We supply play and early coding material to nurseries and infant schools. We want a programmable toy locomotive, with infrared control and obstacle sensing, for the toddler block track they already own.

1. Volume: 100 a year, made to order. Middle price; cost matters, but less than safety.
2. Track: ribbed running strips lie 16 to 26.6 mm each side of the centre, 6.8 mm above the table. Guide rails inside them rise to 12.8 mm; the deck between is at 9.6 mm. Bridges crest at 250 mm radius.
3. Wagons: their hooks drop over an upright 8 mm peg with an 11 mm head. It must swing at least 9 mm to each side.
4. Size, everything included: 185 mm long, 75 mm wide, 115 mm above the table. Mass: 450 g at most.
5. It runs at 0.15 to 0.4 m/s on level track with two 0.15 kg wagons, and climbs 10 degrees alone.
6. Five hours of play per charge, from ordinary USB chargers, with the cells in place.
7. It stops for an obstacle 200 mm ahead, when tipped over, and when held back.
8. Teachers load programs by USB lead without opening it. It signals with coloured light and sound.
9. The cab opens by hand to show the inside, but cells are reached only with a tool.
10. It withstands a 90 N pull on anything a child can grip, a 110 N press anywhere on top, and a 70 N finger push on a button or sensor. EN 71-1 and EN 62115 apply.
11. Use is indoors, at 5 to 35 °C.
12. The maker is a small workshop with printers, a lathe, a mill, a laser cutter, a moulding press and an electronics bench. It can buy machined, moulded, sheet-metal and circuit-board work outside.

# The design

**What the track and the child ask for**

Two sets of loads apply, and they are far apart. Running loads are tiny. I expect about 340 g, or 3.3 N, with about half on each axle. Climbing 10 degrees takes 3.3 × sin 10° = 0.6 N. Two wagons bring the train to 0.64 kg, and at 5% rolling resistance that is 0.3 N on the level. A child's loads are a hundred times larger: 90 N on the coupling, 110 N on the roof, 70 N on an eye or button. So the drive follows from the first set and the structure from the second.

Energy comes next. I allow 3 W for five hours, which is 15 Wh. Four AA rechargeables at 1.2 V and 2 Ah hold 9.6 Wh, and so does one 3.7 V, 2.6 Ah lithium cell. Two lithium cells in series hold 19.2 Wh and suit a controller that wants 7 V or more. I choose cells with built-in protection and micro USB chargers, 18.5 mm across and 70 long.

**Fitting a motor under two cells**

The holders are 78 mm long. End to end they would need 156 mm, more than the 142 mm body I want, so they lie side by side with their undersides 48 mm above the table. The motor must fit below.

I take a bought 1:48 gearmotor with a shaft on both sides, so one unit drives both rear wheels. Standing upright, it would reach 53.8 mm above a shaft at 22.8 mm, and fill the middle of the room behind the cells, where the boards go. Lying level, its lower bolt is 8.75 mm below the shaft, and the nut's corner comes to 10.9 mm, below the top of the guide rail. Tilted 14 degrees, nose up, it fits both ways. The nut clears the rail by 3.3 mm, of which a 250 mm crest takes 2.5, and the top of the motor stays near 45 mm. On level track the gearmotor's tightest place is the gearbox's rear corner, about 0.9 mm above the track's middle deck. It lies behind the axle, so a crest opens that gap.

The driven wheels are 32 mm on the tread. At 200 rpm they give 0.34 m/s. The rear tyres carry about 1.7 N and should slip at about 1.4 N, which is 1.4 × 0.016 = 0.022 N m. The motor is rated at 0.03 and stalls at 0.08, so the wheels slip before the gears suffer. I cap the pulse width at 70%: full cells then give 8.4 × 0.7 = 5.9 V to a 6 V motor.

The front axle only follows. It is a 3 mm stainless rod in a 3.3 mm bore, with wheels glued on because a press fit in PLA creeps. All four wheels have coned inner edges that steer along the guide rails. At the rear a hard flange meets the rail before the rubber can.

**When someone leans on it**

A 110 N press near the nose lifts the rear wheels and puts 110 + 3.3, about 113 N, on the front axle. Pressed down over the outer edge of one wheel, that wheel takes it all, 14.1 mm from the frame, and the rod sees 1,590 / 2.65, about 600 MPa. That needs hard-drawn rod, and a test.

The rear shaft is acetal and cannot take such a load. The chassis therefore carries a half bearing 0.2 mm over each wheel's hub. In normal running it touches nothing; under a child's weight it loads the hub directly. The tyre's middle is 6.9 mm further out, so 113 N still levers on the shaft with 780 N mm; shaft and hub have to be worked out for that.

The drawbar is 12 × 5 mm on a 3 mm steel pin held above and below. Pushed down with 90 N at the peg, it bends over the tail's edge 13 mm away: 1,170 / 50 = 23 MPa, along the printed layers. Pulled at its top, the peg bends at its root with 990 / 50 = 20 MPa across the layers, their weak way, so the test must include this pull. A fan-shaped slot stops the drawbar at 26 degrees, which is 10 mm at the peg.

The infrared receiver sits in the rear roof beside the button, its lens 1.7 mm above the roof to see the remote from all sides. Bare, it could be gripped and torn off. So it has a cap of clear PLA with a flange inside the roof, and its own board, screwed up from below, holds the cap in. A 90 N pull puts 90 / 50 = 1.8 MPa on the cap's neck. A 110 N press bends the board between its screws, 22.8 mm apart, with at most 627 / 5.8, about 110 MPa. No lead crosses to the lid. The range through the cap is to be tested.

**Lid, magnets and cells**

The front of the cab, back to 87 mm from the nose, is a lid on a 2 mm rod. A latch would be one more piece to break, so two pairs of 4 × 2 mm magnets hold it shut. Loose magnets are dangerous to swallow. Each is shut in by a 0.6 mm skin and a glued plug, and the pull runs across the plug, not against the glue.

Under the lid a screwed cover shuts in cells, tags and leads. Its two 11.6 × 9.6 mm windows pass charging plugs with grips up to 10.6 × 8.5 mm. A ribbon under the cells lifts them out.

Charging two series cells from one charger would short one of them through its common ground. The power switch therefore works transistors that also open the link between the cells. This suits the small latching switch, rated at only 0.1 A. If someone charges with the switch on, a resettable fuse opens.

**How the pieces are made**

At 100 a year no housing piece repays an injection mould, so all are filament-printed in PLA, which is stiff and softens only near 60 °C. This shapes them. Ledges inside the shells slope at 45 degrees, chassis and roof print upside down, and the drawbar prints flat. Bores that must be true are drilled afterwards. The tyres are pressed in natural rubber for grip, and the rods are sawn and faced. Controller, motor driver, ultrasonic module, receiver, buzzer and lamps are bought. Two boards are etched to join them.

A stalled motor of 5 ohm draws 8.4 / 5 = 1.7 A. One bridge of the driver gives 0.8 A, so both work in parallel, for 1.6 A and 3 A peak. A shunt shows the stall, and the program ends it after 0.5 s. A ball switch reports tipping.

**Wiring and assembly**

I split the yellow body at 87 mm so that each half is fitted out on the bench: face and cells in front, electronics behind. Wires from the face run aft in 5.4 mm side channels. The motor's leads are screwed to the driver. Each other lead ends in a plug with its own number of ways; only the two cell leads are alike, and they may be swapped.

Nuts go into cages in the chassis first, then the gearmotor from below, the wheels and the drawbar. Both shells are screwed on from underneath. The roof's two leads are at least 110 mm long, so the roof can lie beside the body while I plug in. Then come the roof, cells, cover, lid and hinge rod. The rod is glued in the roof, so for repair the roof's four screws come out and roof and lid lift off together. The controller's USB-C socket faces a window in the tail.

**Check against the brief**

- Volume: two a week, and only the tyres need a mould; the printing hours have to be added up. Price: not costed.
- Track: about 0.7 mm is left over the rails on the crest, under the lower nut's cage. Tyres worn by a tooth's 0.5 mm take half of it, so the printing tolerance must be set to fit the rest.
- Coupling: met, 10 mm each side.
- Size: met with the lid shut, at 165 mm from buffers to drawbar, 65.4 mm wide and 98.4 mm to the top of the receiver's cap. Open, the lid stands about 182 mm high; I must ask the buyer whether the 115 mm applies then. Mass: to be weighed; about 340 g by estimate, without the track.
- Speed: 0.29 m/s unloaded at 7.4 V; to be tested with wagons. Slope: to be tested; it takes 0.6 N, against an estimated 1.4 N of grip.
- Five hours: to be tested. About 0.35 A running would empty 2.6 Ah in seven hours, but the controller wants 7 V, so the last of the charge is lost.
- Charging in place: met, as each window is at least 1 mm larger than the plug's grip.
- Stopping for obstacles, tipping and stalls: to be tested with the program. When held back: missed, since the wheels slip at 0.022 N m and the motor stalls only at 0.08. A sensor must report when the front axle stands still, which takes one more lead. Its kind, its place and the lead's way up have to be worked out.
- USB programming: met; the 13 × 7 mm window passes a USB-C grip of at most 12.35 × 6.5 mm. Light and sound: met, by three lamps and a buzzer on the controller's pins.
- Cab opens by hand: met; only two magnet pairs, 1.2 mm apart, hold the lid, and it turns 109 degrees. Cells: they come out only after two screws are undone, but a small finger can touch them through the charging windows, so this is missed in part. A plate must shut both windows between charges, on captive screws in metal threads that end above the cells, so charging will take a screwdriver. Where the threads sit has to be worked out: lamp wires pass 0.4 mm beside the left window, and the cells' leads lie under the cover between the two.
- 90 N pull: missed on the open lid. At its front edge the pull has a lever of about 92 mm, against 5.6 mm at the stop, so the stop would see about 1,500 N. The short stop keeps the hinge inside the roof, so a strap screwed to the front shell must catch the lid before it; the strap's ends and the hinge have to be worked out for the pull. Coupling, roof, wheels, tyres and the receiver's cap are to be tested.
- 110 N press and 70 N push: to be tested, the front axle first.
- EN 71-1 and EN 62115: to be tested. Two places worry me. The windscreens, doors and side windows are unglazed, so a small finger can hook the lamp and ultrasonic wires. These must run under screwed covers, as the open lid bares them all. It also bares a gap 13 mm high under the hinge, where a finger can hook the cells' leads; the covers must shut this too. Their shape has to be worked out, so that they leave the charging windows free.
- Indoor use at 5 to 35 °C: not shown. The warmest room leaves the PLA about 25 °C, and what motor, driver and charging cells take of that has to be measured.

The model that follows has none of these four changes yet. All four hold up its release: three keep cells, wires and broken pieces from a child, and one stops the wheels in a child's hand.

design.py (build123d, millimetres) builds the pieces and their assembly, and ends with product, the parts list, where each made piece names the folder of its shop programs. Its other words: bodies: what moves as one, the first standing still; joins: how the copies of a body hold; joints: a tree, each at 0 in the pose drawn; holds_by: the pair that keeps a setting, or hand, or load; lifts_off: kept on by its weight, or free to be pulled out; stops: copies that meet at the end of a range; couples: gears, screws, belts and cables; cables: drawn only; order: each copy with the way it comes from, and how far; show: about six seconds of the product at work; planet: wheels on a carrier; yearly: how many are made in a year; spec: the ratings, loads, sizes and flows of such a product; drives: what moves each axis. Part 1 of 2:

FILE: design.py
"""Printed toy locomotive for toddler block track, with infrared control and obstacle sensing."""

import functools
import math

from build123d import *


SIDES = (-1, 1)
UP, DOWN, AFT, FORE = (0, 0, 1), (0, 0, -1), (0, 1, 0), (0, -1, 0)
CUT = Mode.SUBTRACT
PLAY = 0.2  # between printed faces that are pushed together
GRIP = 0.05  # interference of a light push fit
LEAD_IN = 0.4

# Body: x across, y from the nose to the tail, z up from the table
HALF, LENGTH = 32, 142
SKIRT_Z, DECK_Z, BROW_Z, RIM_Z, ROOF_Z = 20, 40.6, 67, 76.4, 94.4
CREASE_X, SWEEP, TAIL_R = 25.8, 12, 3  # the flat nose ends in a crease and sweeps into the flank
WALL, PLATE, THIN = 2.4, 2, 1.6  # walls; deck and floors; ribs and pockets
INNER_X, INNER_Y = HALF - WALL, LENGTH - WALL
UNDER_Z, FLOOR_Z, CEILING_Z = DECK_Z - PLATE, DECK_Z + PLATE, ROOF_Z - WALL
SEAM_Y, LAP = 87, 3  # lid and front shell end here; the shells' half lap

# Tapping screws: shank, length, head, head height; their printed pilots and clearance holes
SMALL, LONG, LARGE = (2, 6, 3.8, 1.66), (2, 10, 3.8, 1.66), (2.5, 8, 4.8, 2.07)
SMALL_PILOT, SMALL_CLEAR, SMALL_BOSS = 1.6, 2.4, 5
LARGE_PILOT, LARGE_CLEAR, LARGE_BOSS = 2, 2.9, 6.4

# Block track, straight piece (Duplo gauge): the wheels run on ribbed strips outside two guide rails
TRACK_X, TRACK_Y = 1.2, 0.8
TRACK_L, TRACK_W = 128, 63.8
SLEEPER_L, SLEEPER_Z, SLEEPERS, TRACK_DECK_Z = 16, 6, 4, 9.6
RAIL_X, RAIL_TOP, RAIL_Z = 13.2, 1.4, 12.8
STRIP_X, STRIP_Z, RIB_PITCH, RIB_H = (16, 26.6), 6.8, 1, 0.4
KNOB_X, KNOB_Y, KNOB_D, KNOB_NECK, KNOB_H, KNOB_R = 7.8, 7.6, 9.2, 6, 4.4, 0.4

# Running gear: the axles stand in the middle of the flank's wheel arches
FRONT_Y, REAR_Y, ARCH_R = 30, 112, 16.6
WELL_X, WELL_L = (16, 28.4), 18  # the deck is open over each wheel, which leaves it 1.8 of room
WHEEL_D, WHEEL_W, WHEEL_X = 32, 9.8, 27  # tread, its width and the outer face
AXLE_Z = STRIP_Z + WHEEL_D / 2
AXLE_D, AXLE_L, AXLE_BORE, AXLE_SEAT, END_FLOAT = 3, 48, 3.3, 3.1, 0.8
ROD_CHAMFER = 0.3
RIM_D, FLANGE_D, BEAD_W, BEAD, HUB_D = 24, 30.4, 1, 0.6, 10
CONE = (2, 1)  # height and width of the guiding cone at the inner edge of all wheels
TYRE_W, TYRE_TEETH, TOOTH_H, TYRE_KEYS, KEY_D, TYRE_STRETCH = 7, 48, 0.5, 6, 2.4, 0.8
WHEEL_SCREW_SINK = 4
SPOKE_HOLE_D, SPOKE_HOLE_R, SPOKE_HOLES = 3.6, 8.2, 6

# Gearmotor of the TT pattern, 1:48, 70 long
BOX_W, BOX_H, BOX_L, BOX_R = 18.8, 22.4, 25.6, 6  # BOX_L: from the shaft to the motor's face
SHAFT_D, SHAFT_FLATS, SHAFT_L, SHAFT_SHOULDER, JOURNAL_D = 5.4, 3.7, 37, 10.4, 7
BOLT, BOLT_REACH, BOLT_PITCH, BOLT_CLEAR = (3, 30, 5.6, 2.4), 20.5, 17.5, 3.4
CAN_D, CAN_FLATS, CAN_END, MOTOR_END, COLLAR_L, TAB_L = 20.4, 15.4, 51, 53.8, 8.4, 5
MOTOR_TAG = (9.2, 49.5, 3)  # tips of the solder tags: across, from the shaft, above and below the axis
MOTOR_TILT = 14  # lifts the lower bolt, its nut and the cheeks 3.3 above the rails, of which a crest of R250 takes 2.5
MOTOR_AT = Location((0, REAR_Y, AXLE_Z), (-MOTOR_TILT, 0, 0))
MOTOR_TAGS = [(MOTOR_AT * Pos(MOTOR_TAG[0], -MOTOR_TAG[1], s * MOTOR_TAG[2])).position for s in SIDES]
BOLTS = [(MOTOR_AT * Pos(0, -BOLT_REACH, s * BOLT_PITCH / 2)).position for s in SIDES]

# Chassis
FRAME_X = (BOX_W / 2 + 0.1, 12.5)  # inner and outer face of the two frames
FRAME_Z, LUG_R, CHEEK_R, CHEEK_Y, CHEEK_LEAD = 36.6, 4, 3, (76, 98.4), (0.8, 2)
CRADLE_Z, SADDLE_X, SADDLE_L, SADDLE_Z = 28.6, 15.6, 14.8, 25  # the gearbox's seat, and the half bearings over the wheels' hubs
NUT_AF, NUT_H, ACCESS_D = 5.5, (2.4, 4), 6.2  # lock nut: heights of its hexagon and its collar
GUIDE_X, GUIDE_L, GUIDE_HOLE = (15, 20), 10, 2  # takes the motor leads' pull off the tags
BAY_Y, FLOOR_BAY_Y, COLLAR_BAY = (54, 92), (55, 81.8), 13  # openings over the motor and its collar
BUFFER_X, BUFFER_Z, BUFFER, BUFFER_OUT, BUFFER_R = 20.5, 28.6, 8.4, 3.8, 1
SMILE_X, SMILE_Z, SMILE_OUT = 14, (37.4, 34.8, 25), 1  # tips, upper arc, lower arc
STEP_L, STEP_Z, STEP_H, STEP_OUT = 13, (27, 33), 2.4, 0.7
FRONT_SCREWS = [(s * x, y) for s in SIDES for x, y in ((25.4, 8.6), (26.4, 60), (26.4, 80))]
REAR_SCREWS = [(s * 26.4, y) for s in SIDES for y in (91.1, 135.8)]
SHELL_BOSS_Z = DECK_Z + 7.6

# Coupling: a drawbar on an upright pin, with a headed peg for the wagon's hook that swings 10 to each side
BAR_W, BAR_T, BAR_Z, BAR_SWING = 12, 5, SKIRT_Z + 3.2, 26
PIVOT_Y, PIVOT, PIVOT_SEAT, PIVOT_EYE, KNOCK_OUT = 132, (3, 20), 3.1, 3.4, 2
DRAFT_W, DRAFT_Y = 29, 129  # the block in the tail that holds it
PEG_Y, PEG_D, PEG_HEAD, PEG_H = 155, 8, 11, 11

# Face
NOSE_WALL, BROW_BACK, BROW_RISE, BROW_INSET = 5.4, 2.3, 0.6, 0.3
EYE_X, EYE_Z, EYE_BORE, RING_D, RING_OUT = 13, 54.5, 16.4, 22.4, 1.5
LAMP_X, LAMP_Z, LAMP_BOSS_D, LAMP_BOSS_Y = 19.3, 72, 8.4, 0.2
TOP_LAMP_Z, TOP_BOSS_D, TOP_BOSS_Y, TOP_SEAT_Y = 81, 9.2, 1.4, 6.5
LED_D, LED_BORE, LED_FLANGE, LED_BARREL, LED_LEG = 5, 5.2, (5.8, 1), 5.1, 4
TOWER_HALF, TOWER_Z, TOWER_R, TOWER_BACK, TOWER_GAP = (8, 6.2), 86, 3, 8.6, 0.3
BLOCK_X, BLOCK_Y, BLOCK_Z, BLOCK_R = 23.9, 15.2, 80, 0.8  # the magnets' blocks in the corners of lid and shell
MAGNET_D, MAGNET_H, MAGNET_X, MAGNET_Y, MAGNET_SKIN = 4, 2, 27, 10, 0.6  # each magnet lies under a skin, behind a plug
MAGNET_Z = (RIM_Z - MAGNET_SKIN - MAGNET_H, RIM_Z + MAGNET_SKIN)

# Cab: lid and rear roof
TOP_HALF, TOP_CREASE_X, TOP_Y, TOP_SWEEP, EDGE_R = 29.2, 25.4, (7.4, 140), 6, 1.2
SILL_Y = 9.4
SCREEN_X, SCREEN_Z, SCREEN_LEAN, SCREEN_R = (8.8, 26), (79.6, 91.2), 1, 2.4
DOOR, WINDOWS = (16, 26.5, RIM_Z, 91), [(y, y + 15.5, 79, 90) for y in (35.5, 64)]
FRAME_W, FRAME_OUT, FRAME_R, DOOR_SILL_Z = 1.7, 0.6, 2, 81.6
MID_HOLE_Y, MID_HOLE_D = 63.6, 3.7
HINGE_Y, HINGE_R, TONGUE_HALF, HINGE_GAP = 94, 4, 17, 0.4
HINGE_Z, NOTCH_Y, KNUCKLE_Y = ROOF_Z - HINGE_R, 99.6, 90.5
PIN_D, PIN_L, PIN_BORE, PIN_SEAT = 2, 51, 2.3, 2.1  # hinge rod
LID_OPEN = round(2 * math.degrees(math.atan((NOTCH_Y - HINGE_Y) / HINGE_R)), 1)  # the tongue meets the notch
EAR_X, EAR_Y, EAR_Z, EAR_SCREW = (23.6, 28.2), (90.4, 96), 84, (26, 80.4)  # the shell's ears that the roof's knuckles are screwed to
CORBEL_Z, PILASTER_X = 73.4, 28
LUG_X, LUG_W, LUG_L, LUG_Z, LUG_IN = 10, 5.6, 5, 72, 1  # roof lugs, let into the tail wall

# Button, switch and buzzer
BUTTON_Y, BUTTON_HOLE, CAP_D, CAP_H, CAP_SUNK = 114, 14.8, 13.8, 5.6, 0.6
CAP_FLANGE, CAP_LAND = 16.6, 0.6  # keeps the cap under the roof
BUTTON_TRAVEL = (-0.8, 1.2)  # from the latched place: pressed right in, and released
SWITCH, SWITCH_Z, STEM, STEM_IN, SWITCH_PIN = 8, 78, (3, 2.4), 3, (2.5, 2.5, 3.4)
SLIDER, SLIDER_Z = 5.1, (2.6, 5.6)
BUZZER_Y, SOUND_D, BUZZER_D, BUZZER_H, BUZZER_PITCH, BUZZER_PIN = 130.5, 2.4, 12, 9.5, 7.6, 7.5
BUZZER_POCKET, CARRIER_T, CARRIER_SCREWS = 4, 4, [(s * 8, 122.6) for s in SIDES]

# Cells and holders
CELL_D, CELL_L = 18.5, 70  # an 18650 lengthened by its charger is sold as size 18700
HOLDER_L, HOLDER_W, HOLDER_H, HOLDER_WALL, HOLDER_SIDE, CELL_UP = 78, 21, 20, 1.2, 11.4, 13.4
HOLDER_X, HOLDER_Y, HOLDER_Z, HOLDER_SCREWS = 10.7, 17.5, FLOOR_Z + 5.4, (11.2, 66.8)
CONTACT_W, CONTACT_T, EYELET_D, CELL_START, TAG_H = 9, 0.4, 3, 2.6, 2.4
CELL_Z, CELL_USB_Y, PAD_W = HOLDER_Z + CELL_UP, 5, 8
COVER_X, COVER_Y, COVER_Z = 23.2, (15.7, 96), 71.2  # the screwed cover over cells, tags and leads
COVER_SCREW, COVER_EAR, CHARGE_WINDOW = (26.4, 56), 8, (11.6, 9.6)  # each window passes the largest grip of a USB Micro-B plug, 10.6 x 8.5
RIBBON_Y, RIBBON_W, RIBBON_T, RIBBON_Z = 38, 8, 0.2, 50  # lifts the cells out
FENCE_X, FENCE_T, FENCE_Y, FENCE_Z = 22.6, 1.6, (28, 76), 59  # walls of the side channels
CHANNEL_X = (FENCE_X + FENCE_T + INNER_X) / 2
FEED_Y, FEED = 69, (5, 8)  # the motor leads' way up

# Boards
PCB_T, PITCH, HEADER_H, PIN_H, PIN_W = 1.6, 2.54, 2.5, 6, 0.64
BOARD_HOLE, BOARD_R = 2.2, 1
SONAR, SONAR_Y, SONAR_HOLES, SONAR_CAN = (45, 20), 10.6, (20.5, 8.2), (16, 12)  # HC-SR04, its corner holes opened for 2 mm screws
SONAR_PIN_Y, SONAR_PIN_Z = PCB_T + 1.6, SONAR[1] / 2 - 1
MESH_D, MESH_SUNK, MESH_PITCH, MESH_WIRE, LINER_T, CAN_FLOOR = 13, 0.5, 0.8, 0.2, 0.4, 3
NANO, NANO_X, NANO_Y, NANO_Z, NANO_ROW = (17.8, 43.2), -19.5, 117.8, 49.6, 7.62  # face down
NANO_SCREW, USB, USB_OUT, USB_WINDOW = (-9.4, 138.5), (9, 3.2), 1.2, (13, 7)  # USB-C
ICSP = [(i * PITCH, j * PITCH - NANO[1] / 2 + 1.3) for i in (-1, 0, 1) for j in (0, 1)]
STRIP_H = 8.5
HUB_X, HUB_L, HUB_Z = (-9.5, 24), 42.6, NANO_Z + PCB_T + HEADER_H + STRIP_H  # about the controller's middle
HUB_SCREWS, TILT_AT, TILT = [(15, -3.5), (15, 17.6)], (16.6, 4.8), (5.2, 11.5)
HUB_SOCKETS = {  # ways, x, y. Each lead has its own number of ways; only the cells' two are alike, and may be swapped
    "left cell": (2, 3.8, -17.4), "right cell": (2, 3.8, -10), "receiver": (3, 3.8, -1.6), "sonar": (4, -3.8, -7.6),
    "roof": (5, 20.5, -13.5), "driver": (6, 3.8, 11.8), "lamps": (10, -3.8, 9.4),
}
PH_PITCH, PH_W, PH_H, PH_MATED, PH_WALL, PH_FLOOR, PH_ENDS = 2, 4.5, 6, 8, 0.5, 1.6, 1.9  # JST PH
DRIVER, DRIVER_X, DRIVER_Y, DRIVER_Z, DRIVER_HOLES = (29, 23), 14.7, 120, FLOOR_Z + 3.6, (12.2, 9.2)
DRIVER_SCREWS = [(DRIVER_X + s * DRIVER_HOLES[0], DRIVER_Y + s * DRIVER_HOLES[1]) for s in SIDES]
DRIVER_PIN_Y = DRIVER[1] / 2 - 2.3
TERMINAL_PITCH, TERMINAL_Z, TERMINAL = 5, 3.5, (7.5, 10)
IR_X, IR_Y, IR_Z = 18, 112.9, CEILING_Z - 1  # beside the button; the receiver stands on its legs
IR_SIZE, IR_LENS_D, IR_LENS_Y, IR_LEG_Y, SHIELD_T = (6.2, 7.4, 3.2), 4.4, 3.2, 120.9, 0.3  # 1838 receiver
IR_BOARD, IR_BOARD_Y, IR_BOARD_Z = (13.6, 27.2), 117, CEILING_Z - 4
IR_SCREWS = [(0, s * 11.4) for s in SIDES]
IR_CAP_HOLE, IR_CAP_D, IR_CAP_FLANGE, IR_CAP_ROOM, IR_CAP_H = 14, 13.6, 16.8, 11, 10.4  # the flange keeps the cap under the roof


def slab(x, y, z, mode=Mode.ADD):
    """A block between two places on each axis."""
    with Locations((sum(x) / 2, sum(y) / 2, sum(z) / 2)):
        Box(abs(x[1] - x[0]), abs(y[1] - y[0]), abs(z[1] - z[0]), mode=mode)


def about(middle, size):
    return middle - size / 2, middle + size / 2


def peg(d, at, way, length, mode=Mode.ADD):
    """A cylinder from a point along a direction."""
    with Locations(Plane(origin=at, z_dir=way)):
        Cylinder(d / 2, length, align=(Align.CENTER, Align.CENTER, Align.MIN), mode=mode)


def bore(d, at, way, depth, lead_in=LEAD_IN):
    """A hole with a chamfered mouth."""
    peg(d, at, way, depth, CUT)
    with Locations(Plane(origin=at, z_dir=way)):
        Cone(d / 2 + lead_in, d / 2, lead_in, align=(Align.CENTER, Align.CENTER, Align.MIN), mode=CUT)


def outline(plane, points, r=0, corners=None):
    """A polygon on a plane, with all or some corners rounded."""
    with BuildSketch() as sketch:
        with BuildLine():
            Polyline(*points, close=True)
        make_face()
        if r:
            fillet([v for v in sketch.vertices() if any(math.dist((v.X, v.Y), p) < 1e-6 for p in corners or points)], r)
    return plane * sketch.sketch


def oblong(plane, u, v, r=0):
    return outline(plane, [(u[0], v[0]), (u[1], v[0]), (u[1], v[1]), (u[0], v[1])], r)


def plan(z, half=HALF, crease=CREASE_X, nose=0, sweep=SWEEP, tail=LENGTH, r=TAIL_R):
    """The body's outline at one height."""
    with BuildSketch(Plane.XY.offset(z)) as sketch:
        with BuildLine():
            Line((-crease, nose), (crease, nose))
            for s in SIDES:
                TangentArc((s * half, nose + sweep), (s * crease, nose), tangent=(0, -1))
                Line((s * half, nose + sweep), (s * half, tail - r))
                TangentArc((s * half, tail - r), (s * (half - r), tail), tangent=(0, 1))
            Line((r - half, tail), (half - r, tail))
        make_face()
    return sketch.sketch


def room(z, nose):
    """The outline inside the walls."""
    return plan(z, INNER_X, CREASE_X - 1, nose, SWEEP - WALL, INNER_Y, TAIL_R - WALL)


def across(y):
    """The plane with x and z as its axes; its normal points to the nose."""
    return Plane.XZ.offset(-y)


def along(x):
    """The plane with y and z as its axes."""
    return Plane.YZ.offset(x)


def gearbox_outline():
    """The gearbox seen along its shaft."""
    tail = [(BOX_H / 2, s * BOX_H / 2) for s in SIDES]
    return outline(along(0), [(-BOX_L, -BOX_H / 2), *tail, (-BOX_L, BOX_H / 2)], BOX_R, tail)


def magnet_slot(x, z):
    """A slot from behind, with a round end, for a magnet and its plug."""
    peg(MAGNET_D + PLAY, (x, MAGNET_Y, z), UP, MAGNET_H + PLAY, CUT)
    slab(about(x, MAGNET_D + PLAY), (MAGNET_Y, BLOCK_Y), (z, z + MAGNET_H + PLAY), CUT)


# ---------------------------------------------------------------- printed pieces

def make_chassis():
    with BuildPart() as part:
        # Deck with a skirt all round
        extrude(plan(SKIRT_Z), DECK_Z - SKIRT_Z, dir=UP)
        extrude(room(SKIRT_Z, WALL), UNDER_Z - SKIRT_Z, dir=UP, mode=CUT)
        # Two frames: axle lug, relief for bridges, cheek for the gearbox
        low, lug_z = BOLTS[0], AXLE_Z - LUG_R
        feet = [(FRONT_Y - LUG_R - 1, lug_z), (FRONT_Y + LUG_R + 1, lug_z), (low.Y - CHEEK_R - 1, low.Z - CHEEK_R), (low.Y + CHEEK_R + 1, low.Z - CHEEK_R)]
        frame = [(WALL, UNDER_Z), (WALL, FRAME_Z), (FRONT_Y - 3 * LUG_R, FRAME_Z), *feet[:2], (FRONT_Y + 3 * LUG_R, FRAME_Z), (CHEEK_Y[0], FRAME_Z), *feet[2:], (CHEEK_Y[1], FRAME_Z), (CHEEK_Y[1], UNDER_Z)]
        for s in SIDES:
            extrude(outline(along(s * FRAME_X[0]), frame, CHEEK_R, feet), FRAME_X[1] - FRAME_X[0], dir=(s, 0, 0))
        slab((-FRAME_X[0], FRAME_X[0]), about(FRONT_Y, 2 * LUG_R), (lug_z + 1, UNDER_Z))
        slab((-FRAME_X[0], FRAME_X[0]), BAY_Y, (UNDER_Z, DECK_Z), CUT)
        # Cradle: the gearbox stops on its back and its rounded corner, with its holes in line with the cheeks'
        slab((-FRAME_X[1], FRAME_X[1]), (BAY_Y[1], DRAFT_Y), (CRADLE_Z, UNDER_Z))
        extrude(MOTOR_AT * gearbox_outline(), FRAME_X[0], both=True, mode=CUT)
        # Cages of the lock nuts on the left cheek: the lower is open downward, the upper through the deck
        cage_x, cage_w, corner = -FRAME_X[1] - NUT_H[1] - PLAY, NUT_AF + 2 * THIN, NUT_AF / math.sqrt(3)
        cage_z = (low.Z - CHEEK_R, low.Z + corner + THIN), (BOLTS[1].Z - corner - THIN, DECK_Z)
        gusset = [(cage_x - THIN, cage_z[0][1]), (-FRAME_X[1], cage_z[0][1]), (-FRAME_X[1], cage_z[0][1] + NUT_H[1] + PLAY + THIN)]
        extrude(outline(across(low.Y), gusset), cage_w / 2, both=True)
        for bolt, s, heights in zip(BOLTS, SIDES, cage_z):
            slab((cage_x - THIN, -FRAME_X[1]), about(bolt.Y, cage_w), heights)
            mouth, half = heights[s > 0], (NUT_AF - GRIP) / 2
            flank = [(0, bolt.Z - s * corner), (half, bolt.Z - s * corner / 2), (half, mouth - s * LEAD_IN), (half + LEAD_IN, mouth)]
            pocket = [(bolt.Y + y, z) for y, z in flank] + [(bolt.Y - y, z) for y, z in flank[:0:-1]]
            extrude(outline(along(cage_x), pocket), NUT_H[1] + PLAY, dir=(1, 0, 0), mode=CUT)
        for s in SIDES:
            # Lead-in for the gearbox, and a saddle over the wheel's hub that takes a child's weight off the shaft
            foot = low.Z - CHEEK_R
            lead_in = [(s * FRAME_X[0], foot), (s * (FRAME_X[0] + CHEEK_LEAD[0]), foot), (s * FRAME_X[0], foot + CHEEK_LEAD[1])]
            extrude(outline(across(CHEEK_Y[0]), lead_in), CHEEK_Y[1] - CHEEK_Y[0], dir=AFT, mode=CUT)
            slab((s * FRAME_X[0], s * SADDLE_X), about(REAR_Y, SADDLE_L), (SADDLE_Z, UNDER_Z))
            bore(HUB_D + 2 * PLAY, (s * SADDLE_X, REAR_Y, AXLE_Z), (-s, 0, 0), SADDLE_X - FRAME_X[0])
            # Wheel arches
            for y in (FRONT_Y, REAR_Y):
                peg(2 * ARCH_R, (s * WELL_X[0], y, AXLE_Z), (s, 0, 0), HALF, CUT)
                slab([s * x for x in WELL_X], about(y, WELL_L), (UNDER_Z, DECK_Z), CUT)
                slab((s * (INNER_X - 1), s * HALF), about(y, 2 * ARCH_R), (SKIRT_Z, AXLE_Z), CUT)
            bore(AXLE_BORE, (s * FRAME_X[1], FRONT_Y, AXLE_Z), (-s, 0, 0), FRAME_X[1])
            # Steps on the flank
            for z in STEP_Z:
                tread = [(s * HALF, z - STEP_H / 2), (s * (HALF + STEP_OUT), z - STEP_H / 2 + STEP_OUT), (s * (HALF + STEP_OUT), z + STEP_H / 2 - STEP_OUT), (s * HALF, z + STEP_H / 2)]
                extrude(outline(across(LENGTH / 2), tread), STEP_L / 2, both=True)
            # Buffer
            extrude(oblong(across(0), about(s * BUFFER_X, BUFFER), about(BUFFER_Z, BUFFER), BUFFER_R), BUFFER_OUT, dir=FORE)
        fillet(part.edges().group_by(Axis.Y)[0], BUFFER_R - 0.2)
        # Smile
        with BuildSketch(across(0)):
            with BuildLine():
                for z in SMILE_Z[1:]:
                    ThreePointArc((-SMILE_X, SMILE_Z[0]), (0, z), (SMILE_X, SMILE_Z[0]))
            make_face()
        extrude(amount=SMILE_OUT, dir=FORE)
        # Gearbox bolts, with a way for the driver on the right
        for bolt in BOLTS:
            bore(BOLT_CLEAR, (FRAME_X[1], bolt.Y, bolt.Z), (-1, 0, 0), FRAME_X[1] - cage_x + THIN, 0.3)
            peg(ACCESS_D, (HALF, bolt.Y, bolt.Z), (-1, 0, 0), HALF - FRAME_X[1], CUT)
        # Block in the tail with a fan-shaped slot, whose sides stop the drawbar; its pin drops in from the deck, and is pushed out from below
        slab(about(0, DRAFT_W), (DRAFT_Y, INNER_Y), (SKIRT_Z, UNDER_Z))
        with BuildSketch(Plane.XY.offset(BAR_Z)):
            with Locations((0, PIVOT_Y)):
                Circle(BAR_W / 2 + PLAY)
                for angle in (-BAR_SWING, 0, BAR_SWING):
                    Rectangle(BAR_W, PEG_Y - PIVOT_Y, angle, align=(Align.CENTER, Align.MIN))
        extrude(amount=CRADLE_Z - BAR_Z, mode=CUT)
        bore(PIVOT_SEAT, (0, PIVOT_Y, DECK_Z), DOWN, PIVOT[1])
        peg(KNOCK_OUT, (0, PIVOT_Y, SKIRT_Z), UP, BAR_Z - SKIRT_Z, CUT)
        # Guide of the motor leads
        slab(GUIDE_X, about(MOTOR_TAGS[0].Y, GUIDE_L), (MOTOR_TAGS[0].Z - GUIDE_HOLE - 0.7, UNDER_Z))
        for tag in MOTOR_TAGS:
            peg(GUIDE_HOLE, (GUIDE_X[0], tag.Y, tag.Z), (1, 0, 0), GUIDE_X[1] - GUIDE_X[0], CUT)
        slab(FRAME_X, about(MOTOR_TAGS[1].Y, 2 * GUIDE_HOLE), (FRAME_Z, UNDER_Z), CUT)
        # Holes for the shells' screws and the motor leads
        for x, y in FRONT_SCREWS + REAR_SCREWS:
            peg(LARGE_CLEAR, (x, y, UNDER_Z), UP, PLATE, CUT)
        extrude(oblong(Plane.XY.offset(UNDER_Z), about(CHANNEL_X, FEED[0]), about(FEED_Y, FEED[1]), 2), PLATE, dir=UP, mode=CUT)
    return part.part


@functools.cache
def tub():
    """The yellow band in one, before it is split into the two shells."""
    with BuildPart() as part:
        extrude(plan(DECK_Z), RIM_Z - DECK_Z, dir=UP)
        # Brow: above a ledge the face steps back, as far round as the doors
        with BuildPart(mode=Mode.PRIVATE) as brow:
            ledge = [(-1, BROW_Z), (0, BROW_Z), (BROW_BACK, BROW_Z + BROW_RISE), (DOOR[0], BROW_Z + BROW_RISE), (DOOR[0], RIM_Z), (-1, RIM_Z)]
            extrude(outline(along(0), ledge), HALF + 1, both=True)
            extrude(plan(BROW_Z, HALF - BROW_INSET, nose=BROW_BACK), RIM_Z - BROW_Z, dir=UP, mode=CUT)
        add(brow.part, mode=CUT)
        extrude(room(FLOOR_Z, NOSE_WALL), RIM_Z - FLOOR_Z, dir=UP, mode=CUT)
    return part.part


def tower_outline(y, gap=0):
    """The lamp tower, or with a gap the lid's notch over it."""
    top = [(s * (TOWER_HALF[1] + gap), TOWER_Z + gap) for s in (1, -1)]
    return outline(across(y), [(-TOWER_HALF[0] - gap, RIM_Z), (TOWER_HALF[0] + gap, RIM_Z), *top], TOWER_R + gap, top)


def lamp_boss(d, front, length):
    """A round boss that points to the nose, with a soft front edge."""
    with BuildPart(mode=Mode.PRIVATE) as part:
        peg(d, (0, front, 0), AFT, length)
        fillet(part.edges().group_by(Axis.Y)[0], (d - LED_D) / 2 - 0.3)
    return part.part


def make_front_shell():
    with BuildPart() as part:
        add(tub())
        slab((-HALF, HALF), (SEAM_Y + LAP, LENGTH), (DECK_Z, RIM_Z), CUT)
        slab((-INNER_X, INNER_X), (SEAM_Y, LENGTH), (DECK_Z, RIM_Z), CUT)
        for s in SIDES:
            slab((s * INNER_X, s * (HALF - WALL / 2 + PLAY / 2)), (SEAM_Y, LENGTH), (DECK_Z, RIM_Z), CUT)
        # Lamp tower; its face leans with the lid's
        with BuildPart(mode=Mode.PRIVATE) as tower:
            extrude(tower_outline(TOWER_BACK), TOWER_BACK - BROW_BACK, dir=FORE)
            extrude(outline(along(0), [(BROW_BACK, RIM_Z), (TOP_Y[0], ROOF_Z), (0, ROOF_Z), (0, RIM_Z)]), HALF, both=True, mode=CUT)
        add(tower.part)
        corbel = [(NOSE_WALL, RIM_Z), (TOWER_BACK, RIM_Z), (NOSE_WALL, RIM_Z - TOWER_BACK + NOSE_WALL)]
        extrude(outline(along(0), corbel), TOWER_HALF[0], both=True)
        with Locations((0, 0, TOP_LAMP_Z)):
            add(lamp_boss(TOP_BOSS_D, TOP_BOSS_Y, TOP_SEAT_Y - TOP_BOSS_Y))
        bore(LED_FLANGE[0] + 2 * PLAY, (0, TOWER_BACK, TOP_LAMP_Z), FORE, TOWER_BACK - TOP_SEAT_Y)
        peg(LED_BORE, (0, TOP_SEAT_Y, TOP_LAMP_Z), FORE, TOP_SEAT_Y, CUT)
        for s in SIDES:
            # Corner post with the magnet's slot, and the pillar that two corners of the ultrasonic board are screwed to
            post = [(BLOCK_X, NOSE_WALL - 1), (CREASE_X, NOSE_WALL - 1), (INNER_X + 0.5, MAGNET_Y), (INNER_X + 0.5, BLOCK_Y), (BLOCK_X, BLOCK_Y)]
            extrude(outline(Plane.XY.offset(FLOOR_Z), [(s * x, y) for x, y in post]), RIM_Z - FLOOR_Z, dir=UP)
            slab((s * (SONAR_HOLES[0] - SMALL_BOSS / 2), s * BLOCK_X), (NOSE_WALL, SONAR_Y), (FLOOR_Z, EYE_Z + SONAR_HOLES[1] + SMALL_BOSS / 2))
            for j in SIDES:
                bore(SMALL_PILOT, (s * SONAR_HOLES[0], SONAR_Y, EYE_Z + j * SONAR_HOLES[1]), FORE, SMALL[1])
            magnet_slot(s * MAGNET_X, MAGNET_Z[0] - PLAY)
            # Eye with its ring
            with BuildSketch(Plane.XY.offset(EYE_Z)):
                with BuildLine():
                    crest = (s * EYE_X + EYE_BORE / 2 + 0.5, -RING_OUT)
                    Polyline(crest, (s * EYE_X, -RING_OUT), (s * EYE_X, 0), (s * EYE_X + RING_D / 2, 0))
                    TangentArc(crest, (s * EYE_X + RING_D / 2, 0), tangent=(1, 0))
                make_face()
            revolve(axis=Axis((s * EYE_X, 0, EYE_Z), AFT))
            peg(EYE_BORE, (s * EYE_X, SONAR_Y, EYE_Z), FORE, SONAR_Y + RING_OUT, CUT)
            bore(EYE_BORE, (s * EYE_X, NOSE_WALL, EYE_Z), FORE, 1)
            # Outer lamp, on a web that closes the crack above the ledge
            slab(about(s * LAMP_X, LED_D), (BROW_BACK / 3, BROW_BACK), (BROW_Z, LAMP_Z))
            with Locations((s * LAMP_X, 0, LAMP_Z)):
                add(lamp_boss(LAMP_BOSS_D, LAMP_BOSS_Y, BROW_BACK + 0.5))
            peg(LED_BORE, (s * LAMP_X, NOSE_WALL, LAMP_Z), FORE, NOSE_WALL, CUT)
            # Side channel, and over it a corbel for the cell cover's screw
            slab((s * FENCE_X, s * (FENCE_X + FENCE_T)), FENCE_Y, (FLOOR_Z, FENCE_Z))
            inside, depth = COVER_X + 2 * PLAY, LARGE[1] - PLATE + 0.6
            corbel = [(INNER_X, COVER_Z), (inside, COVER_Z), (inside, COVER_Z - depth), (INNER_X, COVER_Z - depth - INNER_X + inside)]
            extrude(outline(across(COVER_SCREW[1]), [(s * x, z) for x, z in corbel]), LARGE_BOSS / 2, both=True)
            bore(LARGE_PILOT, (s * COVER_SCREW[0], COVER_SCREW[1], COVER_Z), DOWN, depth)
        # Pads under the cell holders
        for y in HOLDER_SCREWS:
            for s in SIDES:
                slab(about(s * HOLDER_X, PAD_W), about(HOLDER_Y + y, SMALL_BOSS), (FLOOR_Z, HOLDER_Z))
                bore(SMALL_PILOT, (s * HOLDER_X, HOLDER_Y + y, HOLDER_Z), DOWN, SMALL[1])
        # Bosses for the screws from the chassis, and openings for the motor and its leads
        for x, y in FRONT_SCREWS:
            if y > SWEEP:
                slab((x - math.copysign(LARGE_BOSS / 2, x), math.copysign(INNER_X, x)), about(y, LARGE_BOSS), (FLOOR_Z, SHELL_BOSS_Z))
            else:
                slab(about(x - math.copysign(LARGE_BOSS / 4, x), LARGE_BOSS / 2), (NOSE_WALL, SONAR_Y), (FLOOR_Z, SHELL_BOSS_Z))
            bore(LARGE_PILOT, (x, y, DECK_Z), UP, LARGE[1] - PLATE + 0.6)
        slab((-FRAME_X[0], FRAME_X[0]), FLOOR_BAY_Y, (DECK_Z, FLOOR_Z), CUT)
        slab(about(0, COLLAR_BAY), (FLOOR_BAY_Y[1], SEAM_Y), (DECK_Z, FLOOR_Z), CUT)
        extrude(oblong(Plane.XY.offset(DECK_Z), about(CHANNEL_X, FEED[0]), about(FEED_Y, FEED[1]), 2), PLATE, dir=UP, mode=CUT)
    return part.part


def make_rear_shell():
    with BuildPart() as part:
        add(tub())
        slab((-HALF, HALF), (0, SEAM_Y + PLAY), (DECK_Z, RIM_Z), CUT)
        slab(about(0, COLLAR_BAY), (SEAM_Y, SEAM_Y + LAP), (DECK_Z, FLOOR_Z), CUT)
        for s in SIDES:
            slab((s * (HALF - WALL / 2 - PLAY / 2), s * HALF), (SEAM_Y, SEAM_Y + LAP + PLAY), (DECK_Z, RIM_Z), CUT)
            # Pilaster and corbel with an ear for the roof's knuckle; pocket and screw hole for the roof's lug
            top = [(EAR_X[1], EAR_Z - 1), (EAR_X[1] - 1, EAR_Z), (EAR_X[0] + 1, EAR_Z), (EAR_X[0], EAR_Z - 1)]
            ear = [(INNER_X, FLOOR_Z), (INNER_X, RIM_Z), (EAR_X[1], RIM_Z), *top, (EAR_X[0], CORBEL_Z), (PILASTER_X, CORBEL_Z - PILASTER_X + EAR_X[0]), (PILASTER_X, FLOOR_Z)]
            extrude(outline(across(EAR_Y[0]), [(s * x, z) for x, z in ear]), EAR_Y[1] - EAR_Y[0], dir=AFT)
            bore(LARGE_PILOT, (s * EAR_SCREW[0], EAR_Y[0], EAR_SCREW[1]), AFT, EAR_Y[1] - EAR_Y[0], 0.3)
            slab(about(s * LUG_X, LUG_W + 3 * PLAY), (INNER_Y, INNER_Y + LUG_IN), (LUG_Z - LUG_W / 2 - 2 * PLAY, RIM_Z), CUT)
            peg(SMALL_CLEAR, (s * LUG_X, LENGTH, LUG_Z), FORE, WALL, CUT)
        for x, y in REAR_SCREWS:
            slab((x - math.copysign(LARGE_BOSS / 2, x), math.copysign(INNER_X + 0.5, x)), about(y, LARGE_BOSS + 1.4), (FLOOR_Z, SHELL_BOSS_Z))
            bore(LARGE_PILOT, (x, y, DECK_Z), UP, LARGE[1] - PLATE + 0.6)
        # Controller: a block with six recesses for its end pins, a rest under the socket, one screw beside it
        nose = NANO_Y - NANO[1] / 2
        slab(about(NANO_X, 4 * PITCH), (nose - 0.4, nose + 2 * PITCH + 1), (FLOOR_Z, NANO_Z - HEADER_H))
        for x, y in ICSP:
            peg(1.3, (NANO_X + x, NANO_Y + y, DECK_Z), UP, NANO_Z - DECK_Z, CUT)
        slab(about(NANO_X, USB[0]), (INNER_Y - 5, INNER_Y), (FLOOR_Z, NANO_Z - USB[1]))
        slab((NANO_X, NANO_SCREW[0] + SMALL_BOSS / 2), (NANO_SCREW[1] - SMALL_BOSS / 2, INNER_Y), (FLOOR_Z, NANO_Z))
        slab((NANO_SCREW[0] + SMALL_CLEAR / 2, NANO_SCREW[0] + SMALL_BOSS / 2), (NANO_SCREW[1] - SMALL_BOSS / 2, INNER_Y), (FLOOR_Z, NANO_Z + PCB_T))
        slab(about(NANO_X, USB[0] + 2 * PLAY), (INNER_Y - 7, INNER_Y + USB_OUT), (NANO_Z - USB[1], RIM_Z), CUT)
        peg(SMALL[2] + 2 * PLAY, (*NANO_SCREW, NANO_Z + PCB_T), UP, RIM_Z, CUT)
        peg(SMALL_PILOT, (*NANO_SCREW, NANO_Z), DOWN, SMALL[1], CUT)
        extrude(oblong(across(LENGTH), about(NANO_X, USB_WINDOW[0]), about(NANO_Z - USB[1] / 2, USB_WINDOW[1]), 2), WALL, dir=FORE, mode=CUT)
        # Posts of the harness board and the driver
        for x, y in HUB_SCREWS:
            peg(SMALL_BOSS, (NANO_X + x, NANO_Y + y, FLOOR_Z), UP, HUB_Z - FLOOR_Z)
            bore(SMALL_PILOT, (NANO_X + x, NANO_Y + y, HUB_Z), DOWN, SMALL[1])
        slab(about(NANO_X + HUB_SCREWS[0][0], THIN), [NANO_Y + y + s * 2 for (_, y), s in zip(HUB_SCREWS, (1, -1))], (FLOOR_Z, HUB_Z - 6))
        for i in SIDES:
            for j in SIDES:
                at = (DRIVER_X + i * DRIVER_HOLES[0], DRIVER_Y + j * DRIVER_HOLES[1])
                peg(SMALL_BOSS, (*at, FLOOR_Z), UP, DRIVER_Z - FLOOR_Z)
                bore(SMALL_PILOT, (*at, DRIVER_Z), DOWN, DRIVER_Z - DECK_Z)
    return part.part


@functools.cache
def cab():
    """The green band in one, before it is split into lid and rear roof."""
    lean = (HALF - TOP_HALF) / (ROOF_Z - RIM_Z) * WALL
    with BuildPart() as part:
        loft([plan(RIM_Z, nose=BROW_BACK), plan(ROOF_Z, TOP_HALF, TOP_CREASE_X, TOP_Y[0], TOP_SWEEP, TOP_Y[1])], ruled=True)
        fillet(part.edges().group_by(Axis.Z)[-1], EDGE_R)
        lower = plan(RIM_Z, INNER_X, CREASE_X, SILL_Y, TOP_SWEEP, INNER_Y, TAIL_R - WALL)
        upper = plan(CEILING_Z, TOP_HALF + lean - WALL, CREASE_X - WALL, SILL_Y, TOP_SWEEP, TOP_Y[1] + lean - WALL, TAIL_R - WALL)
        loft([lower, upper], ruled=True, mode=CUT)
    return part.part


def make_lid():
    with BuildPart() as part:
        add(cab())
        slab((-HALF, HALF), (SEAM_Y, LENGTH), (RIM_Z, ROOF_Z), CUT)
        extrude(tower_outline(0, TOWER_GAP), SILL_Y, dir=AFT, mode=CUT)
        # Raised frames of door and windows follow the leaning flank
        with BuildPart(mode=Mode.PRIVATE) as frames:
            top = [(DOOR[1], DOOR[3]), (DOOR[0], DOOR[3])]
            extrude(outline(along(0), [(DOOR[0], DOOR[2]), (DOOR[1], DOOR[2]), *top], FRAME_R, top), HALF + 1, both=True)
            for window in WINDOWS:
                extrude(oblong(along(0), window[:2], window[2:], FRAME_R), HALF + 1, both=True)
            for out, mode in ((FRAME_OUT, Mode.INTERSECT), (-1, CUT)):
                flanks = [(-HALF - out, RIM_Z), (HALF + out, RIM_Z), (TOP_HALF + out, ROOF_Z), (-TOP_HALF - out, ROOF_Z)]
                extrude(outline(across(0), flanks), SEAM_Y, dir=AFT, mode=mode)
        add(frames.part)
        for y0, y1, z0, z1 in [(*DOOR[:2], DOOR_SILL_Z - FRAME_W, DOOR[3]), *WINDOWS]:
            extrude(oblong(along(0), (y0 + FRAME_W, y1 - FRAME_W), (z0 + FRAME_W, z1 - FRAME_W), FRAME_R / 2), HALF + 1, both=True, mode=CUT)
        for s in SIDES:
            # Windscreen
            screen = [(SCREEN_X[0] + SCREEN_LEAN, SCREEN_Z[0]), (SCREEN_X[1], SCREEN_Z[0]), (SCREEN_X[1], SCREEN_Z[1]), (SCREEN_X[0], SCREEN_Z[1])]
            extrude(outline(across(0), [(s * x, z) for x, z in screen], SCREEN_R), DOOR[0], dir=AFT, mode=CUT)
            # Magnet block
            block = [(s * x, y) for x, y in ((BLOCK_X, SILL_Y), (INNER_X, SILL_Y), (INNER_X, BLOCK_Y), (BLOCK_X, BLOCK_Y))]
            extrude(outline(Plane.XY.offset(RIM_Z), block, BLOCK_R, block[-1:]), BLOCK_Z - RIM_Z, dir=UP)
            magnet_slot(s * MAGNET_X, MAGNET_Z[1])
        peg(MID_HOLE_D, (0, MID_HOLE_Y, ROOF_Z), DOWN, WALL, CUT)
        # Cross beam that carries the stop's load from the tongue to the flanks
        root, under = SEAM_Y - HINGE_R, ROOF_Z - 2 * HINGE_R
        beam = [(root - CEILING_Z + under, CEILING_Z), (root, under), (SEAM_Y, under), (SEAM_Y, CEILING_Z)]
        extrude(outline(along(0), beam), TOP_HALF - LEAD_IN, both=True)
        # Hinge tongue
        slab((-TONGUE_HALF, TONGUE_HALF), (SEAM_Y, HINGE_Y), (under, ROOF_Z))
        peg(2 * HINGE_R, (-TONGUE_HALF, HINGE_Y, HINGE_Z), (1, 0, 0), 2 * TONGUE_HALF)
        bore(PIN_BORE, (TONGUE_HALF, HINGE_Y, HINGE_Z), (-1, 0, 0), 2 * TONGUE_HALF)
    return part.part


def make_rear_roof():
    front, notch = SEAM_Y + HINGE_GAP, TONGUE_HALF + HINGE_GAP
    with BuildPart() as part:
        add(cab())
        slab((-HALF, HALF), (0, front), (RIM_Z, ROOF_Z), CUT)
        # Knuckles, relieved at the top for the lid's swing
        slab((WALL / 2 - TOP_HALF, TOP_HALF - WALL / 2), (front, NOTCH_Y + WALL), (ROOF_Z - 2 * HINGE_R, CEILING_Z))
        slab((-notch, notch), (front, NOTCH_Y), (RIM_Z, ROOF_Z), CUT)
        extrude(outline(along(0), [(front, HINGE_Z + 1), (KNUCKLE_Y, ROOF_Z), (front, ROOF_Z)]), HALF, both=True, mode=CUT)
        # Button hole; sound hole with the buzzer's pocket under it
        peg(BUTTON_HOLE, (0, BUTTON_Y, ROOF_Z), DOWN, WALL, CUT)
        peg(BUZZER_D + 2.8, (0, BUZZER_Y, CEILING_Z), DOWN, BUZZER_POCKET)
        slab((-LUG_X, LUG_X), (BUZZER_Y, TOP_Y[1] - 1), (CEILING_Z - BUZZER_POCKET, CEILING_Z))
        bore(BUZZER_D + 2 * PLAY, (0, BUZZER_Y, CEILING_Z - BUZZER_POCKET), UP, BUZZER_POCKET, 0.3)
        peg(SOUND_D, (0, BUZZER_Y, ROOF_Z), DOWN, WALL, CUT)
        for x, y in CARRIER_SCREWS:
            peg(SMALL_BOSS, (x, y, RIM_Z + CARRIER_T), UP, CEILING_Z - RIM_Z - CARRIER_T)
            bore(SMALL_PILOT, (x, y, RIM_Z + CARRIER_T), UP, LONG[1] - CARRIER_T + 1)
        # Hole of the receiver's cap, and bosses of the board that holds the cap in
        peg(IR_CAP_HOLE, (IR_X, IR_BOARD_Y, ROOF_Z), DOWN, WALL, CUT)
        for x, y in IR_SCREWS:
            peg(SMALL_BOSS, (IR_X + x, IR_BOARD_Y + y, CEILING_Z), DOWN, CEILING_Z - IR_BOARD_Z)
            bore(SMALL_PILOT, (IR_X + x, IR_BOARD_Y + y, IR_BOARD_Z), UP, SMALL[1] - PCB_T + 0.6)
        for s in SIDES:
            # Pillar under the knuckle, screwed to the shell's ear, and lug for a screw through the shell's tail wall
            slab((s * EAR_X[0], s * INNER_X), (front, EAR_Y[0]), (RIM_Z, HINGE_Z))
            peg(LARGE_CLEAR, (s * EAR_SCREW[0], front, EAR_SCREW[1]), AFT, EAR_Y[0] - front, CUT)
            back = INNER_Y + LUG_IN
            lug = [(INNER_Y - LUG_L, CEILING_Z), (INNER_Y - LUG_L, LUG_Z - LUG_W / 2), (back, LUG_Z - LUG_W / 2), (back, RIM_Z), (TOP_Y[1] - 1, CEILING_Z)]
            extrude(outline(along(s * LUG_X), lug), LUG_W / 2, both=True)
            bore(SMALL_PILOT, (s * LUG_X, back, LUG_Z), FORE, LUG_L + LUG_IN)
        # The hinge rod is glued in the right knuckle, and stops on the floor of the left one's hole
        bore(PIN_BORE, (-notch, HINGE_Y, HINGE_Z), (-1, 0, 0), PIN_L / 2 - notch)
        peg(PIN_SEAT, (notch, HINGE_Y, HINGE_Z), (1, 0, 0), HALF, CUT)
        peg(PIN_BORE, (PIN_L / 2, HINGE_Y, HINGE_Z), (1, 0, 0), HALF, CUT)
    return part.part


def make_switch_carrier():
    """Holds the switch under the button and traps the buzzer."""
    pocket, seat = SWITCH + PLAY, CEILING_Z - BUZZER_H
    box, window = pocket + 2 * THIN, SWITCH - THIN
    with BuildPart() as part:
        with BuildSketch(Plane.XY.offset(RIM_Z)):
            with Locations((0, (BUTTON_Y + BUZZER_Y) / 2)):
                RectangleRounded(box, BUZZER_Y - BUTTON_Y + box, THIN)
            with Locations((0, CARRIER_SCREWS[0][1])):
                SlotCenterToCenter(2 * CARRIER_SCREWS[1][0], SMALL_BOSS + 0.6)
        extrude(amount=CARRIER_T)
        extrude(oblong(Plane.XY.offset(RIM_Z), about(0, box), about(BUTTON_Y, box), THIN), SWITCH_Z + SWITCH - 2 - RIM_Z, dir=UP)
        slab(about(0, pocket), about(BUTTON_Y, pocket), (SWITCH_Z, ROOF_Z), CUT)
        chamfer(part.faces().sort_by(Axis.Z)[-1].inner_wires()[0].edges(), LEAD_IN)
        slab(about(0, window), about(BUTTON_Y, window), (RIM_Z, SWITCH_Z), CUT)
        peg(BUZZER_D - 1, (0, BUZZER_Y, RIM_Z + CARRIER_T), UP, seat - RIM_Z - CARRIER_T)
        extrude(oblong(Plane.XY.offset(RIM_Z), about(0, 1), about(BUZZER_Y, BUZZER_PITCH + 1.2)), seat - RIM_Z, dir=UP, mode=CUT)
        for x, y in CARRIER_SCREWS:
            peg(SMALL_CLEAR, (x, y, RIM_Z), UP, CARRIER_T, CUT)
    return part.part

def make_cell_cover():
    """Shuts cells, tags and leads in, and comes off only with a screwdriver; the cells are charged through its two windows."""
    with BuildPart() as part:
        slab((-COVER_X, COVER_X), COVER_Y, (FENCE_Z, COVER_Z + PLATE))
        slab((THIN - COVER_X, COVER_X - THIN), (COVER_Y[0] + THIN, COVER_Y[1]), (FENCE_Z, COVER_Z), CUT)
        slab((THIN - COVER_X, COVER_X - THIN), COVER_Y, (FENCE_Z, HOLDER_Z + HOLDER_H - PLATE), CUT)
        extrude(oblong(Plane.XY.offset(COVER_Z), about(0, 2 * (INNER_X - PLAY)), about(COVER_SCREW[1], COVER_EAR), BOARD_R), PLATE, dir=UP)
        for s in SIDES:
            peg(LARGE_CLEAR, (s * COVER_SCREW[0], COVER_SCREW[1], COVER_Z), UP, PLATE, CUT)
            window = about(s * HOLDER_X, CHARGE_WINDOW[0]), about(HOLDER_Y + CELL_START + CELL_USB_Y, CHARGE_WINDOW[1])
            extrude(oblong(Plane.XY.offset(COVER_Z), *window, THIN), PLATE, dir=UP, mode=CUT)
    return part.part


def make_magnet_plug():
    """Glued into the slot behind a magnet, whose pull runs across it."""
    with BuildPart() as part:
        slab(about(0, MAGNET_D), (MAGNET_D / 2, BLOCK_Y - MAGNET_Y), (0, MAGNET_H))
        chamfer(part.edges().filter_by(Axis.Z).group_by(Axis.Y)[0], LEAD_IN)
    return part.part


def make_button_cap():
    with BuildPart() as part:
        r, rim, land = CAP_D / 2, CAP_FLANGE / 2, CAP_LAND - CAP_H
        revolve(outline(Plane.XZ, [(0, 0), (r - LEAD_IN, 0), (r, -LEAD_IN), (r, land + rim - r), (rim, land), (rim, -CAP_H), (0, -CAP_H)]), Axis.Z)
        slab(about(0, STEM[0] - GRIP), about(0, STEM[1] - GRIP), (-CAP_H, STEM_IN - CAP_H), CUT)
        chamfer(part.faces().sort_by(Axis.Z)[0].inner_wires()[0].edges(), 0.3)
    return part.part


def make_receiver_cap():
    """Clear cap over the infrared receiver; its flange stands on the receiver's board, on z = 0."""
    r, rim, inside = IR_CAP_D / 2, IR_CAP_FLANGE / 2, IR_CAP_ROOM / 2
    land, roof = CEILING_Z - IR_BOARD_Z, ROOF_Z - IR_BOARD_Z
    with BuildPart() as part:
        outer = [(inside, 0), (rim, 0), (rim, land), (r, land), (r, roof + PLAY), (r - 2.4, IR_CAP_H), (0, IR_CAP_H)]
        revolve(outline(Plane.XZ, [*outer, (0, IR_CAP_H - THIN), (inside - 1.7, IR_CAP_H - THIN), (inside, roof)]), Axis.Z)
    return part.part


def spoke_holes():
    with BuildSketch() as sketch:
        with PolarLocations(SPOKE_HOLE_R, SPOKE_HOLES, start_angle=180 / SPOKE_HOLES):
            Circle(SPOKE_HOLE_D / 2)
    return sketch.sketch


def make_rear_wheel():
    """Outer face on z = 0. The tyre lies between a bead and a coned flange, which meets the guide rail 1 before the rubber can."""
    hub, floor = WHEEL_X - SHAFT_SHOULDER, WHEEL_X - SHAFT_L / 2 - 1.5 * PLAY  # the end screw draws the hub against the shoulder
    r, flange, edge = RIM_D / 2, FLANGE_D / 2, BEAD_W + TYRE_W
    with BuildPart() as part:
        rim = [(r, 0), (r + BEAD, BEAD), (r + BEAD, BEAD_W), (r, BEAD_W), (r, edge), (flange, edge), (flange, WHEEL_W - CONE[1]), (flange - CONE[0], WHEEL_W)]
        section = [(0, 0), *rim, (HUB_D / 2 + 1, WHEEL_W), (HUB_D / 2, WHEEL_W + 1), (HUB_D / 2, hub - LEAD_IN), (HUB_D / 2 - LEAD_IN, hub), (0, hub)]
        revolve(outline(Plane.XZ, section), Axis.Z)
        # Grooves for the tyre's keys
        with BuildSketch():
            with PolarLocations(r, TYRE_KEYS):
                Circle(KEY_D / 2)
        extrude(amount=edge, mode=CUT)
        extrude(spoke_holes(), WHEEL_W + 1, dir=UP, mode=CUT)
        # Socket for the gearbox shaft's two flats, and the end screw's hole
        with BuildSketch(Plane.XY.offset(floor)):
            Circle((SHAFT_D + PLAY) / 2)
            Rectangle(SHAFT_FLATS + PLAY / 2, HUB_D, mode=Mode.INTERSECT)
        extrude(amount=hub, mode=CUT)
        chamfer(part.faces().sort_by(Axis.Z)[-1].inner_wires()[0].edges(), LEAD_IN)
        peg(SMALL_CLEAR, (0, 0, 0), UP, floor, CUT)
        bore(LONG[2] + 1, (0, 0, 0), UP, WHEEL_SCREW_SINK)
    return part.part


def make_tyre():
    """Saw-toothed for grip on the track's ribs, and drawn as moulded: on the wheel it is stretched by 3%."""
    with BuildPart() as part:
        with BuildSketch():
            turn = 360 / TYRE_TEETH
            tooth = ((WHEEL_D / 2, -0.2), (WHEEL_D / 2, 0.2), (WHEEL_D / 2 - TOOTH_H, 0.5))
            Polygon(*[Vector(r, 0).rotate(Axis.Z, (k + part_turn) * turn) for k in range(TYRE_TEETH) for r, part_turn in tooth], align=None)
            Circle((RIM_D - TYRE_STRETCH) / 2, mode=CUT)
            with PolarLocations(RIM_D / 2, TYRE_KEYS):
                Circle(KEY_D / 2)
        extrude(amount=TYRE_W)
    return part.part


def make_front_wheel():
    """Outer face on z = 0. The inner edge is coned to steer along the guide rail."""
    hub, r = WHEEL_X - FRAME_X[1] - END_FLOAT / 2, WHEEL_D / 2
    with BuildPart() as part:
        section = [(0, 0), (r - LEAD_IN, 0), (r, LEAD_IN), (r, WHEEL_W - CONE[1]), (r - CONE[0], WHEEL_W), (HUB_D / 2 + 1, WHEEL_W), (HUB_D / 2 - 1.5, hub), (0, hub)]
        revolve(outline(Plane.XZ, section), Axis.Z)
        extrude(spoke_holes(), hub, dir=UP, mode=CUT)
        bore(AXLE_SEAT, (0, 0, hub), DOWN, hub - WHEEL_X + AXLE_L / 2)
    return part.part


def make_coupling():
    """The drawbar, its eye on the origin."""
    reach = PEG_Y - PIVOT_Y
    with BuildPart() as part:
        with BuildSketch():
            with Locations((0, reach / 2)):
                SlotCenterToCenter(reach, BAR_W, rotation=90)
        extrude(amount=BAR_T)
        bore(PIVOT_EYE, (0, 0, BAR_T), DOWN, BAR_T)
        r, head, top = PEG_D / 2, PEG_HEAD / 2, BAR_T + PEG_H
        section = [(0, BAR_T), (r + 1.2, BAR_T), (r, BAR_T + 1.2), (r, top - 4.6), (head, top - 3), (head, top - 1.6), (head - 1.6, top), (0, top)]
        revolve(outline(across(reach), section), Axis((0, reach, 0), UP))
    return part.part


# ---------------------------------------------------------------- rods and boards

def rod(d, length):
    with BuildPart() as part:
        peg(d, (0, 0, 0), UP, length)
        chamfer(part.edges().filter_by(GeomType.CIRCLE), ROD_CHAMFER)
    return part.part


def make_front_axle():
    return rod(AXLE_D, AXLE_L)


def make_hinge_rod():
    return rod(PIN_D, PIN_L)


def make_coupling_pin():
    return rod(*PIVOT)


def make_harness_board():
    """Plugs onto the controller's pins; carries fuses, switching transistors, shunt, divider, lamp resistors, tilt switch and all sockets."""
    with BuildPart() as part:
        extrude(oblong(Plane.XY, HUB_X, about(0, HUB_L), BOARD_R), PCB_T, dir=UP)
        with Locations(*[(x, y, PCB_T) for x, y in HUB_SCREWS]):
            Hole(BOARD_HOLE / 2)
    return part.part


def make_receiver_board():
    """Hangs under the rear roof, carries the receiver on top and holds its cap in."""
    with BuildPart() as part:
        extrude(oblong(Plane.XY, about(0, IR_BOARD[0]), about(0, IR_BOARD[1]), BOARD_R), PCB_T, dir=UP)
        with Locations(*[(x, y, PCB_T) for x, y in IR_SCREWS]):
            Hole(BOARD_HOLE / 2)
        with Locations(*[(i * PITCH, IR_LEG_Y - IR_BOARD_Y, PCB_T) for i in (-1, 0, 1)]):
            Hole(0.5)
    return part.part


# ---------------------------------------------------------------- bought pieces

def make_track():
    with BuildPart() as part:
        for s in SIDES:
            rail = [(RAIL_X, 0), (RAIL_X, RAIL_Z), (RAIL_X + RAIL_TOP, RAIL_Z), (STRIP_X[0], STRIP_Z), (STRIP_X[0], SLEEPER_Z), (STRIP_X[1], SLEEPER_Z), (STRIP_X[1], 0)]
            extrude(outline(across(0), [(s * x, z) for x, z in rail]), TRACK_L, dir=AFT)
        for k in range(SLEEPERS):
            y = k * (TRACK_L - SLEEPER_L) / (SLEEPERS - 1)
            extrude(oblong(Plane.XY, about(0, TRACK_W), (y, y + SLEEPER_L), 0.6), SLEEPER_Z, dir=UP)
            slab((-RAIL_X, RAIL_X), (y, y + SLEEPER_L), (0, TRACK_DECK_Z))
        # Knob and socket at each end
        for s, y in ((1, 0), (-1, TRACK_L)):
            slab(about(s * KNOB_X, KNOB_NECK), (y, y - s * KNOB_Y), (TRACK_DECK_Z - KNOB_H, TRACK_DECK_Z))
            with BuildPart():
                peg(KNOB_D, (s * KNOB_X, y - s * KNOB_Y, TRACK_DECK_Z), DOWN, KNOB_H)
                fillet(edges().filter_by(GeomType.CIRCLE), KNOB_R)
            peg(KNOB_D + 1, (-s * KNOB_X, y + s * KNOB_Y, 0), UP, TRACK_DECK_Z, CUT)
            throat = [(4.8, 0), (3.5, 2.4), (3.5, TRACK_DECK_Z - 1.8), (4.8, TRACK_DECK_Z)]
            extrude(outline(across(y), [(-s * KNOB_X + i * x, z) for i in SIDES for x, z in throat[::i]]), KNOB_Y, dir=(0, s, 0), mode=CUT)
        # Ribs
        tooth = ((0, STRIP_Z - RIB_H), (0.25, STRIP_Z), (0.75, STRIP_Z))
        comb = [((k + along_rib) * RIB_PITCH, z) for k in range(round(TRACK_L / RIB_PITCH)) for along_rib, z in tooth]
        strip = outline(along(0), [*comb, (TRACK_L, STRIP_Z - RIB_H), (TRACK_L, SLEEPER_Z), (0, SLEEPER_Z)])
        extrude([Pos(x, 0, 0) * strip.face() for x in (STRIP_X[0], -STRIP_X[1])], STRIP_X[1] - STRIP_X[0], dir=(1, 0, 0))
    return part.part


def can_outline(y, grow=0):
    with BuildSketch(across(y)) as sketch:
        Circle(CAN_D / 2 + grow)
        Rectangle(CAN_FLATS + 2 * grow, 2 * CAN_D, mode=Mode.INTERSECT)
    return sketch.sketch


def make_gearbox():
    """Origin on the output shaft; the motor lies toward -y."""
    h = BOX_H / 2
    with BuildPart() as part:
        extrude(gearbox_outline(), BOX_W / 2, both=True)
        extrude(can_outline(-BOX_L, 1), COLLAR_L, dir=FORE)
        extrude(can_outline(-BOX_L), COLLAR_L, dir=FORE, mode=CUT)
        slab(about(0, 2.6), (h, h + TAB_L), about(0, TAB_L))
        peg(2.8, (-2, h + TAB_L / 2, 0), (1, 0, 0), 4, CUT)
        peg(4, (BOX_W / 2, -11, 0), (1, 0, 0), 2)
        peg(JOURNAL_D + 0.1, (-BOX_W / 2, 0, 0), (1, 0, 0), BOX_W, CUT)
        peg(18.4, (-BOX_W / 2 + 1.8, 0, 0), (1, 0, 0), BOX_W - 3.6, CUT)
        for s in SIDES:
            peg(3.1, (-BOX_W / 2, -BOLT_REACH, s * BOLT_PITCH / 2), (1, 0, 0), BOX_W, CUT)
    return part.part


def make_motor():
    with BuildPart() as part:
        extrude(can_outline(-BOX_L), CAN_END - BOX_L, dir=FORE)
        peg(9, (0, -CAN_END, 0), FORE, MOTOR_END - CAN_END)
        for s in SIDES:
            slab((CAN_FLATS / 2, MOTOR_TAG[0]), about(-MOTOR_TAG[1], 0.5), about(s * MOTOR_TAG[2], 2))
    return part.part
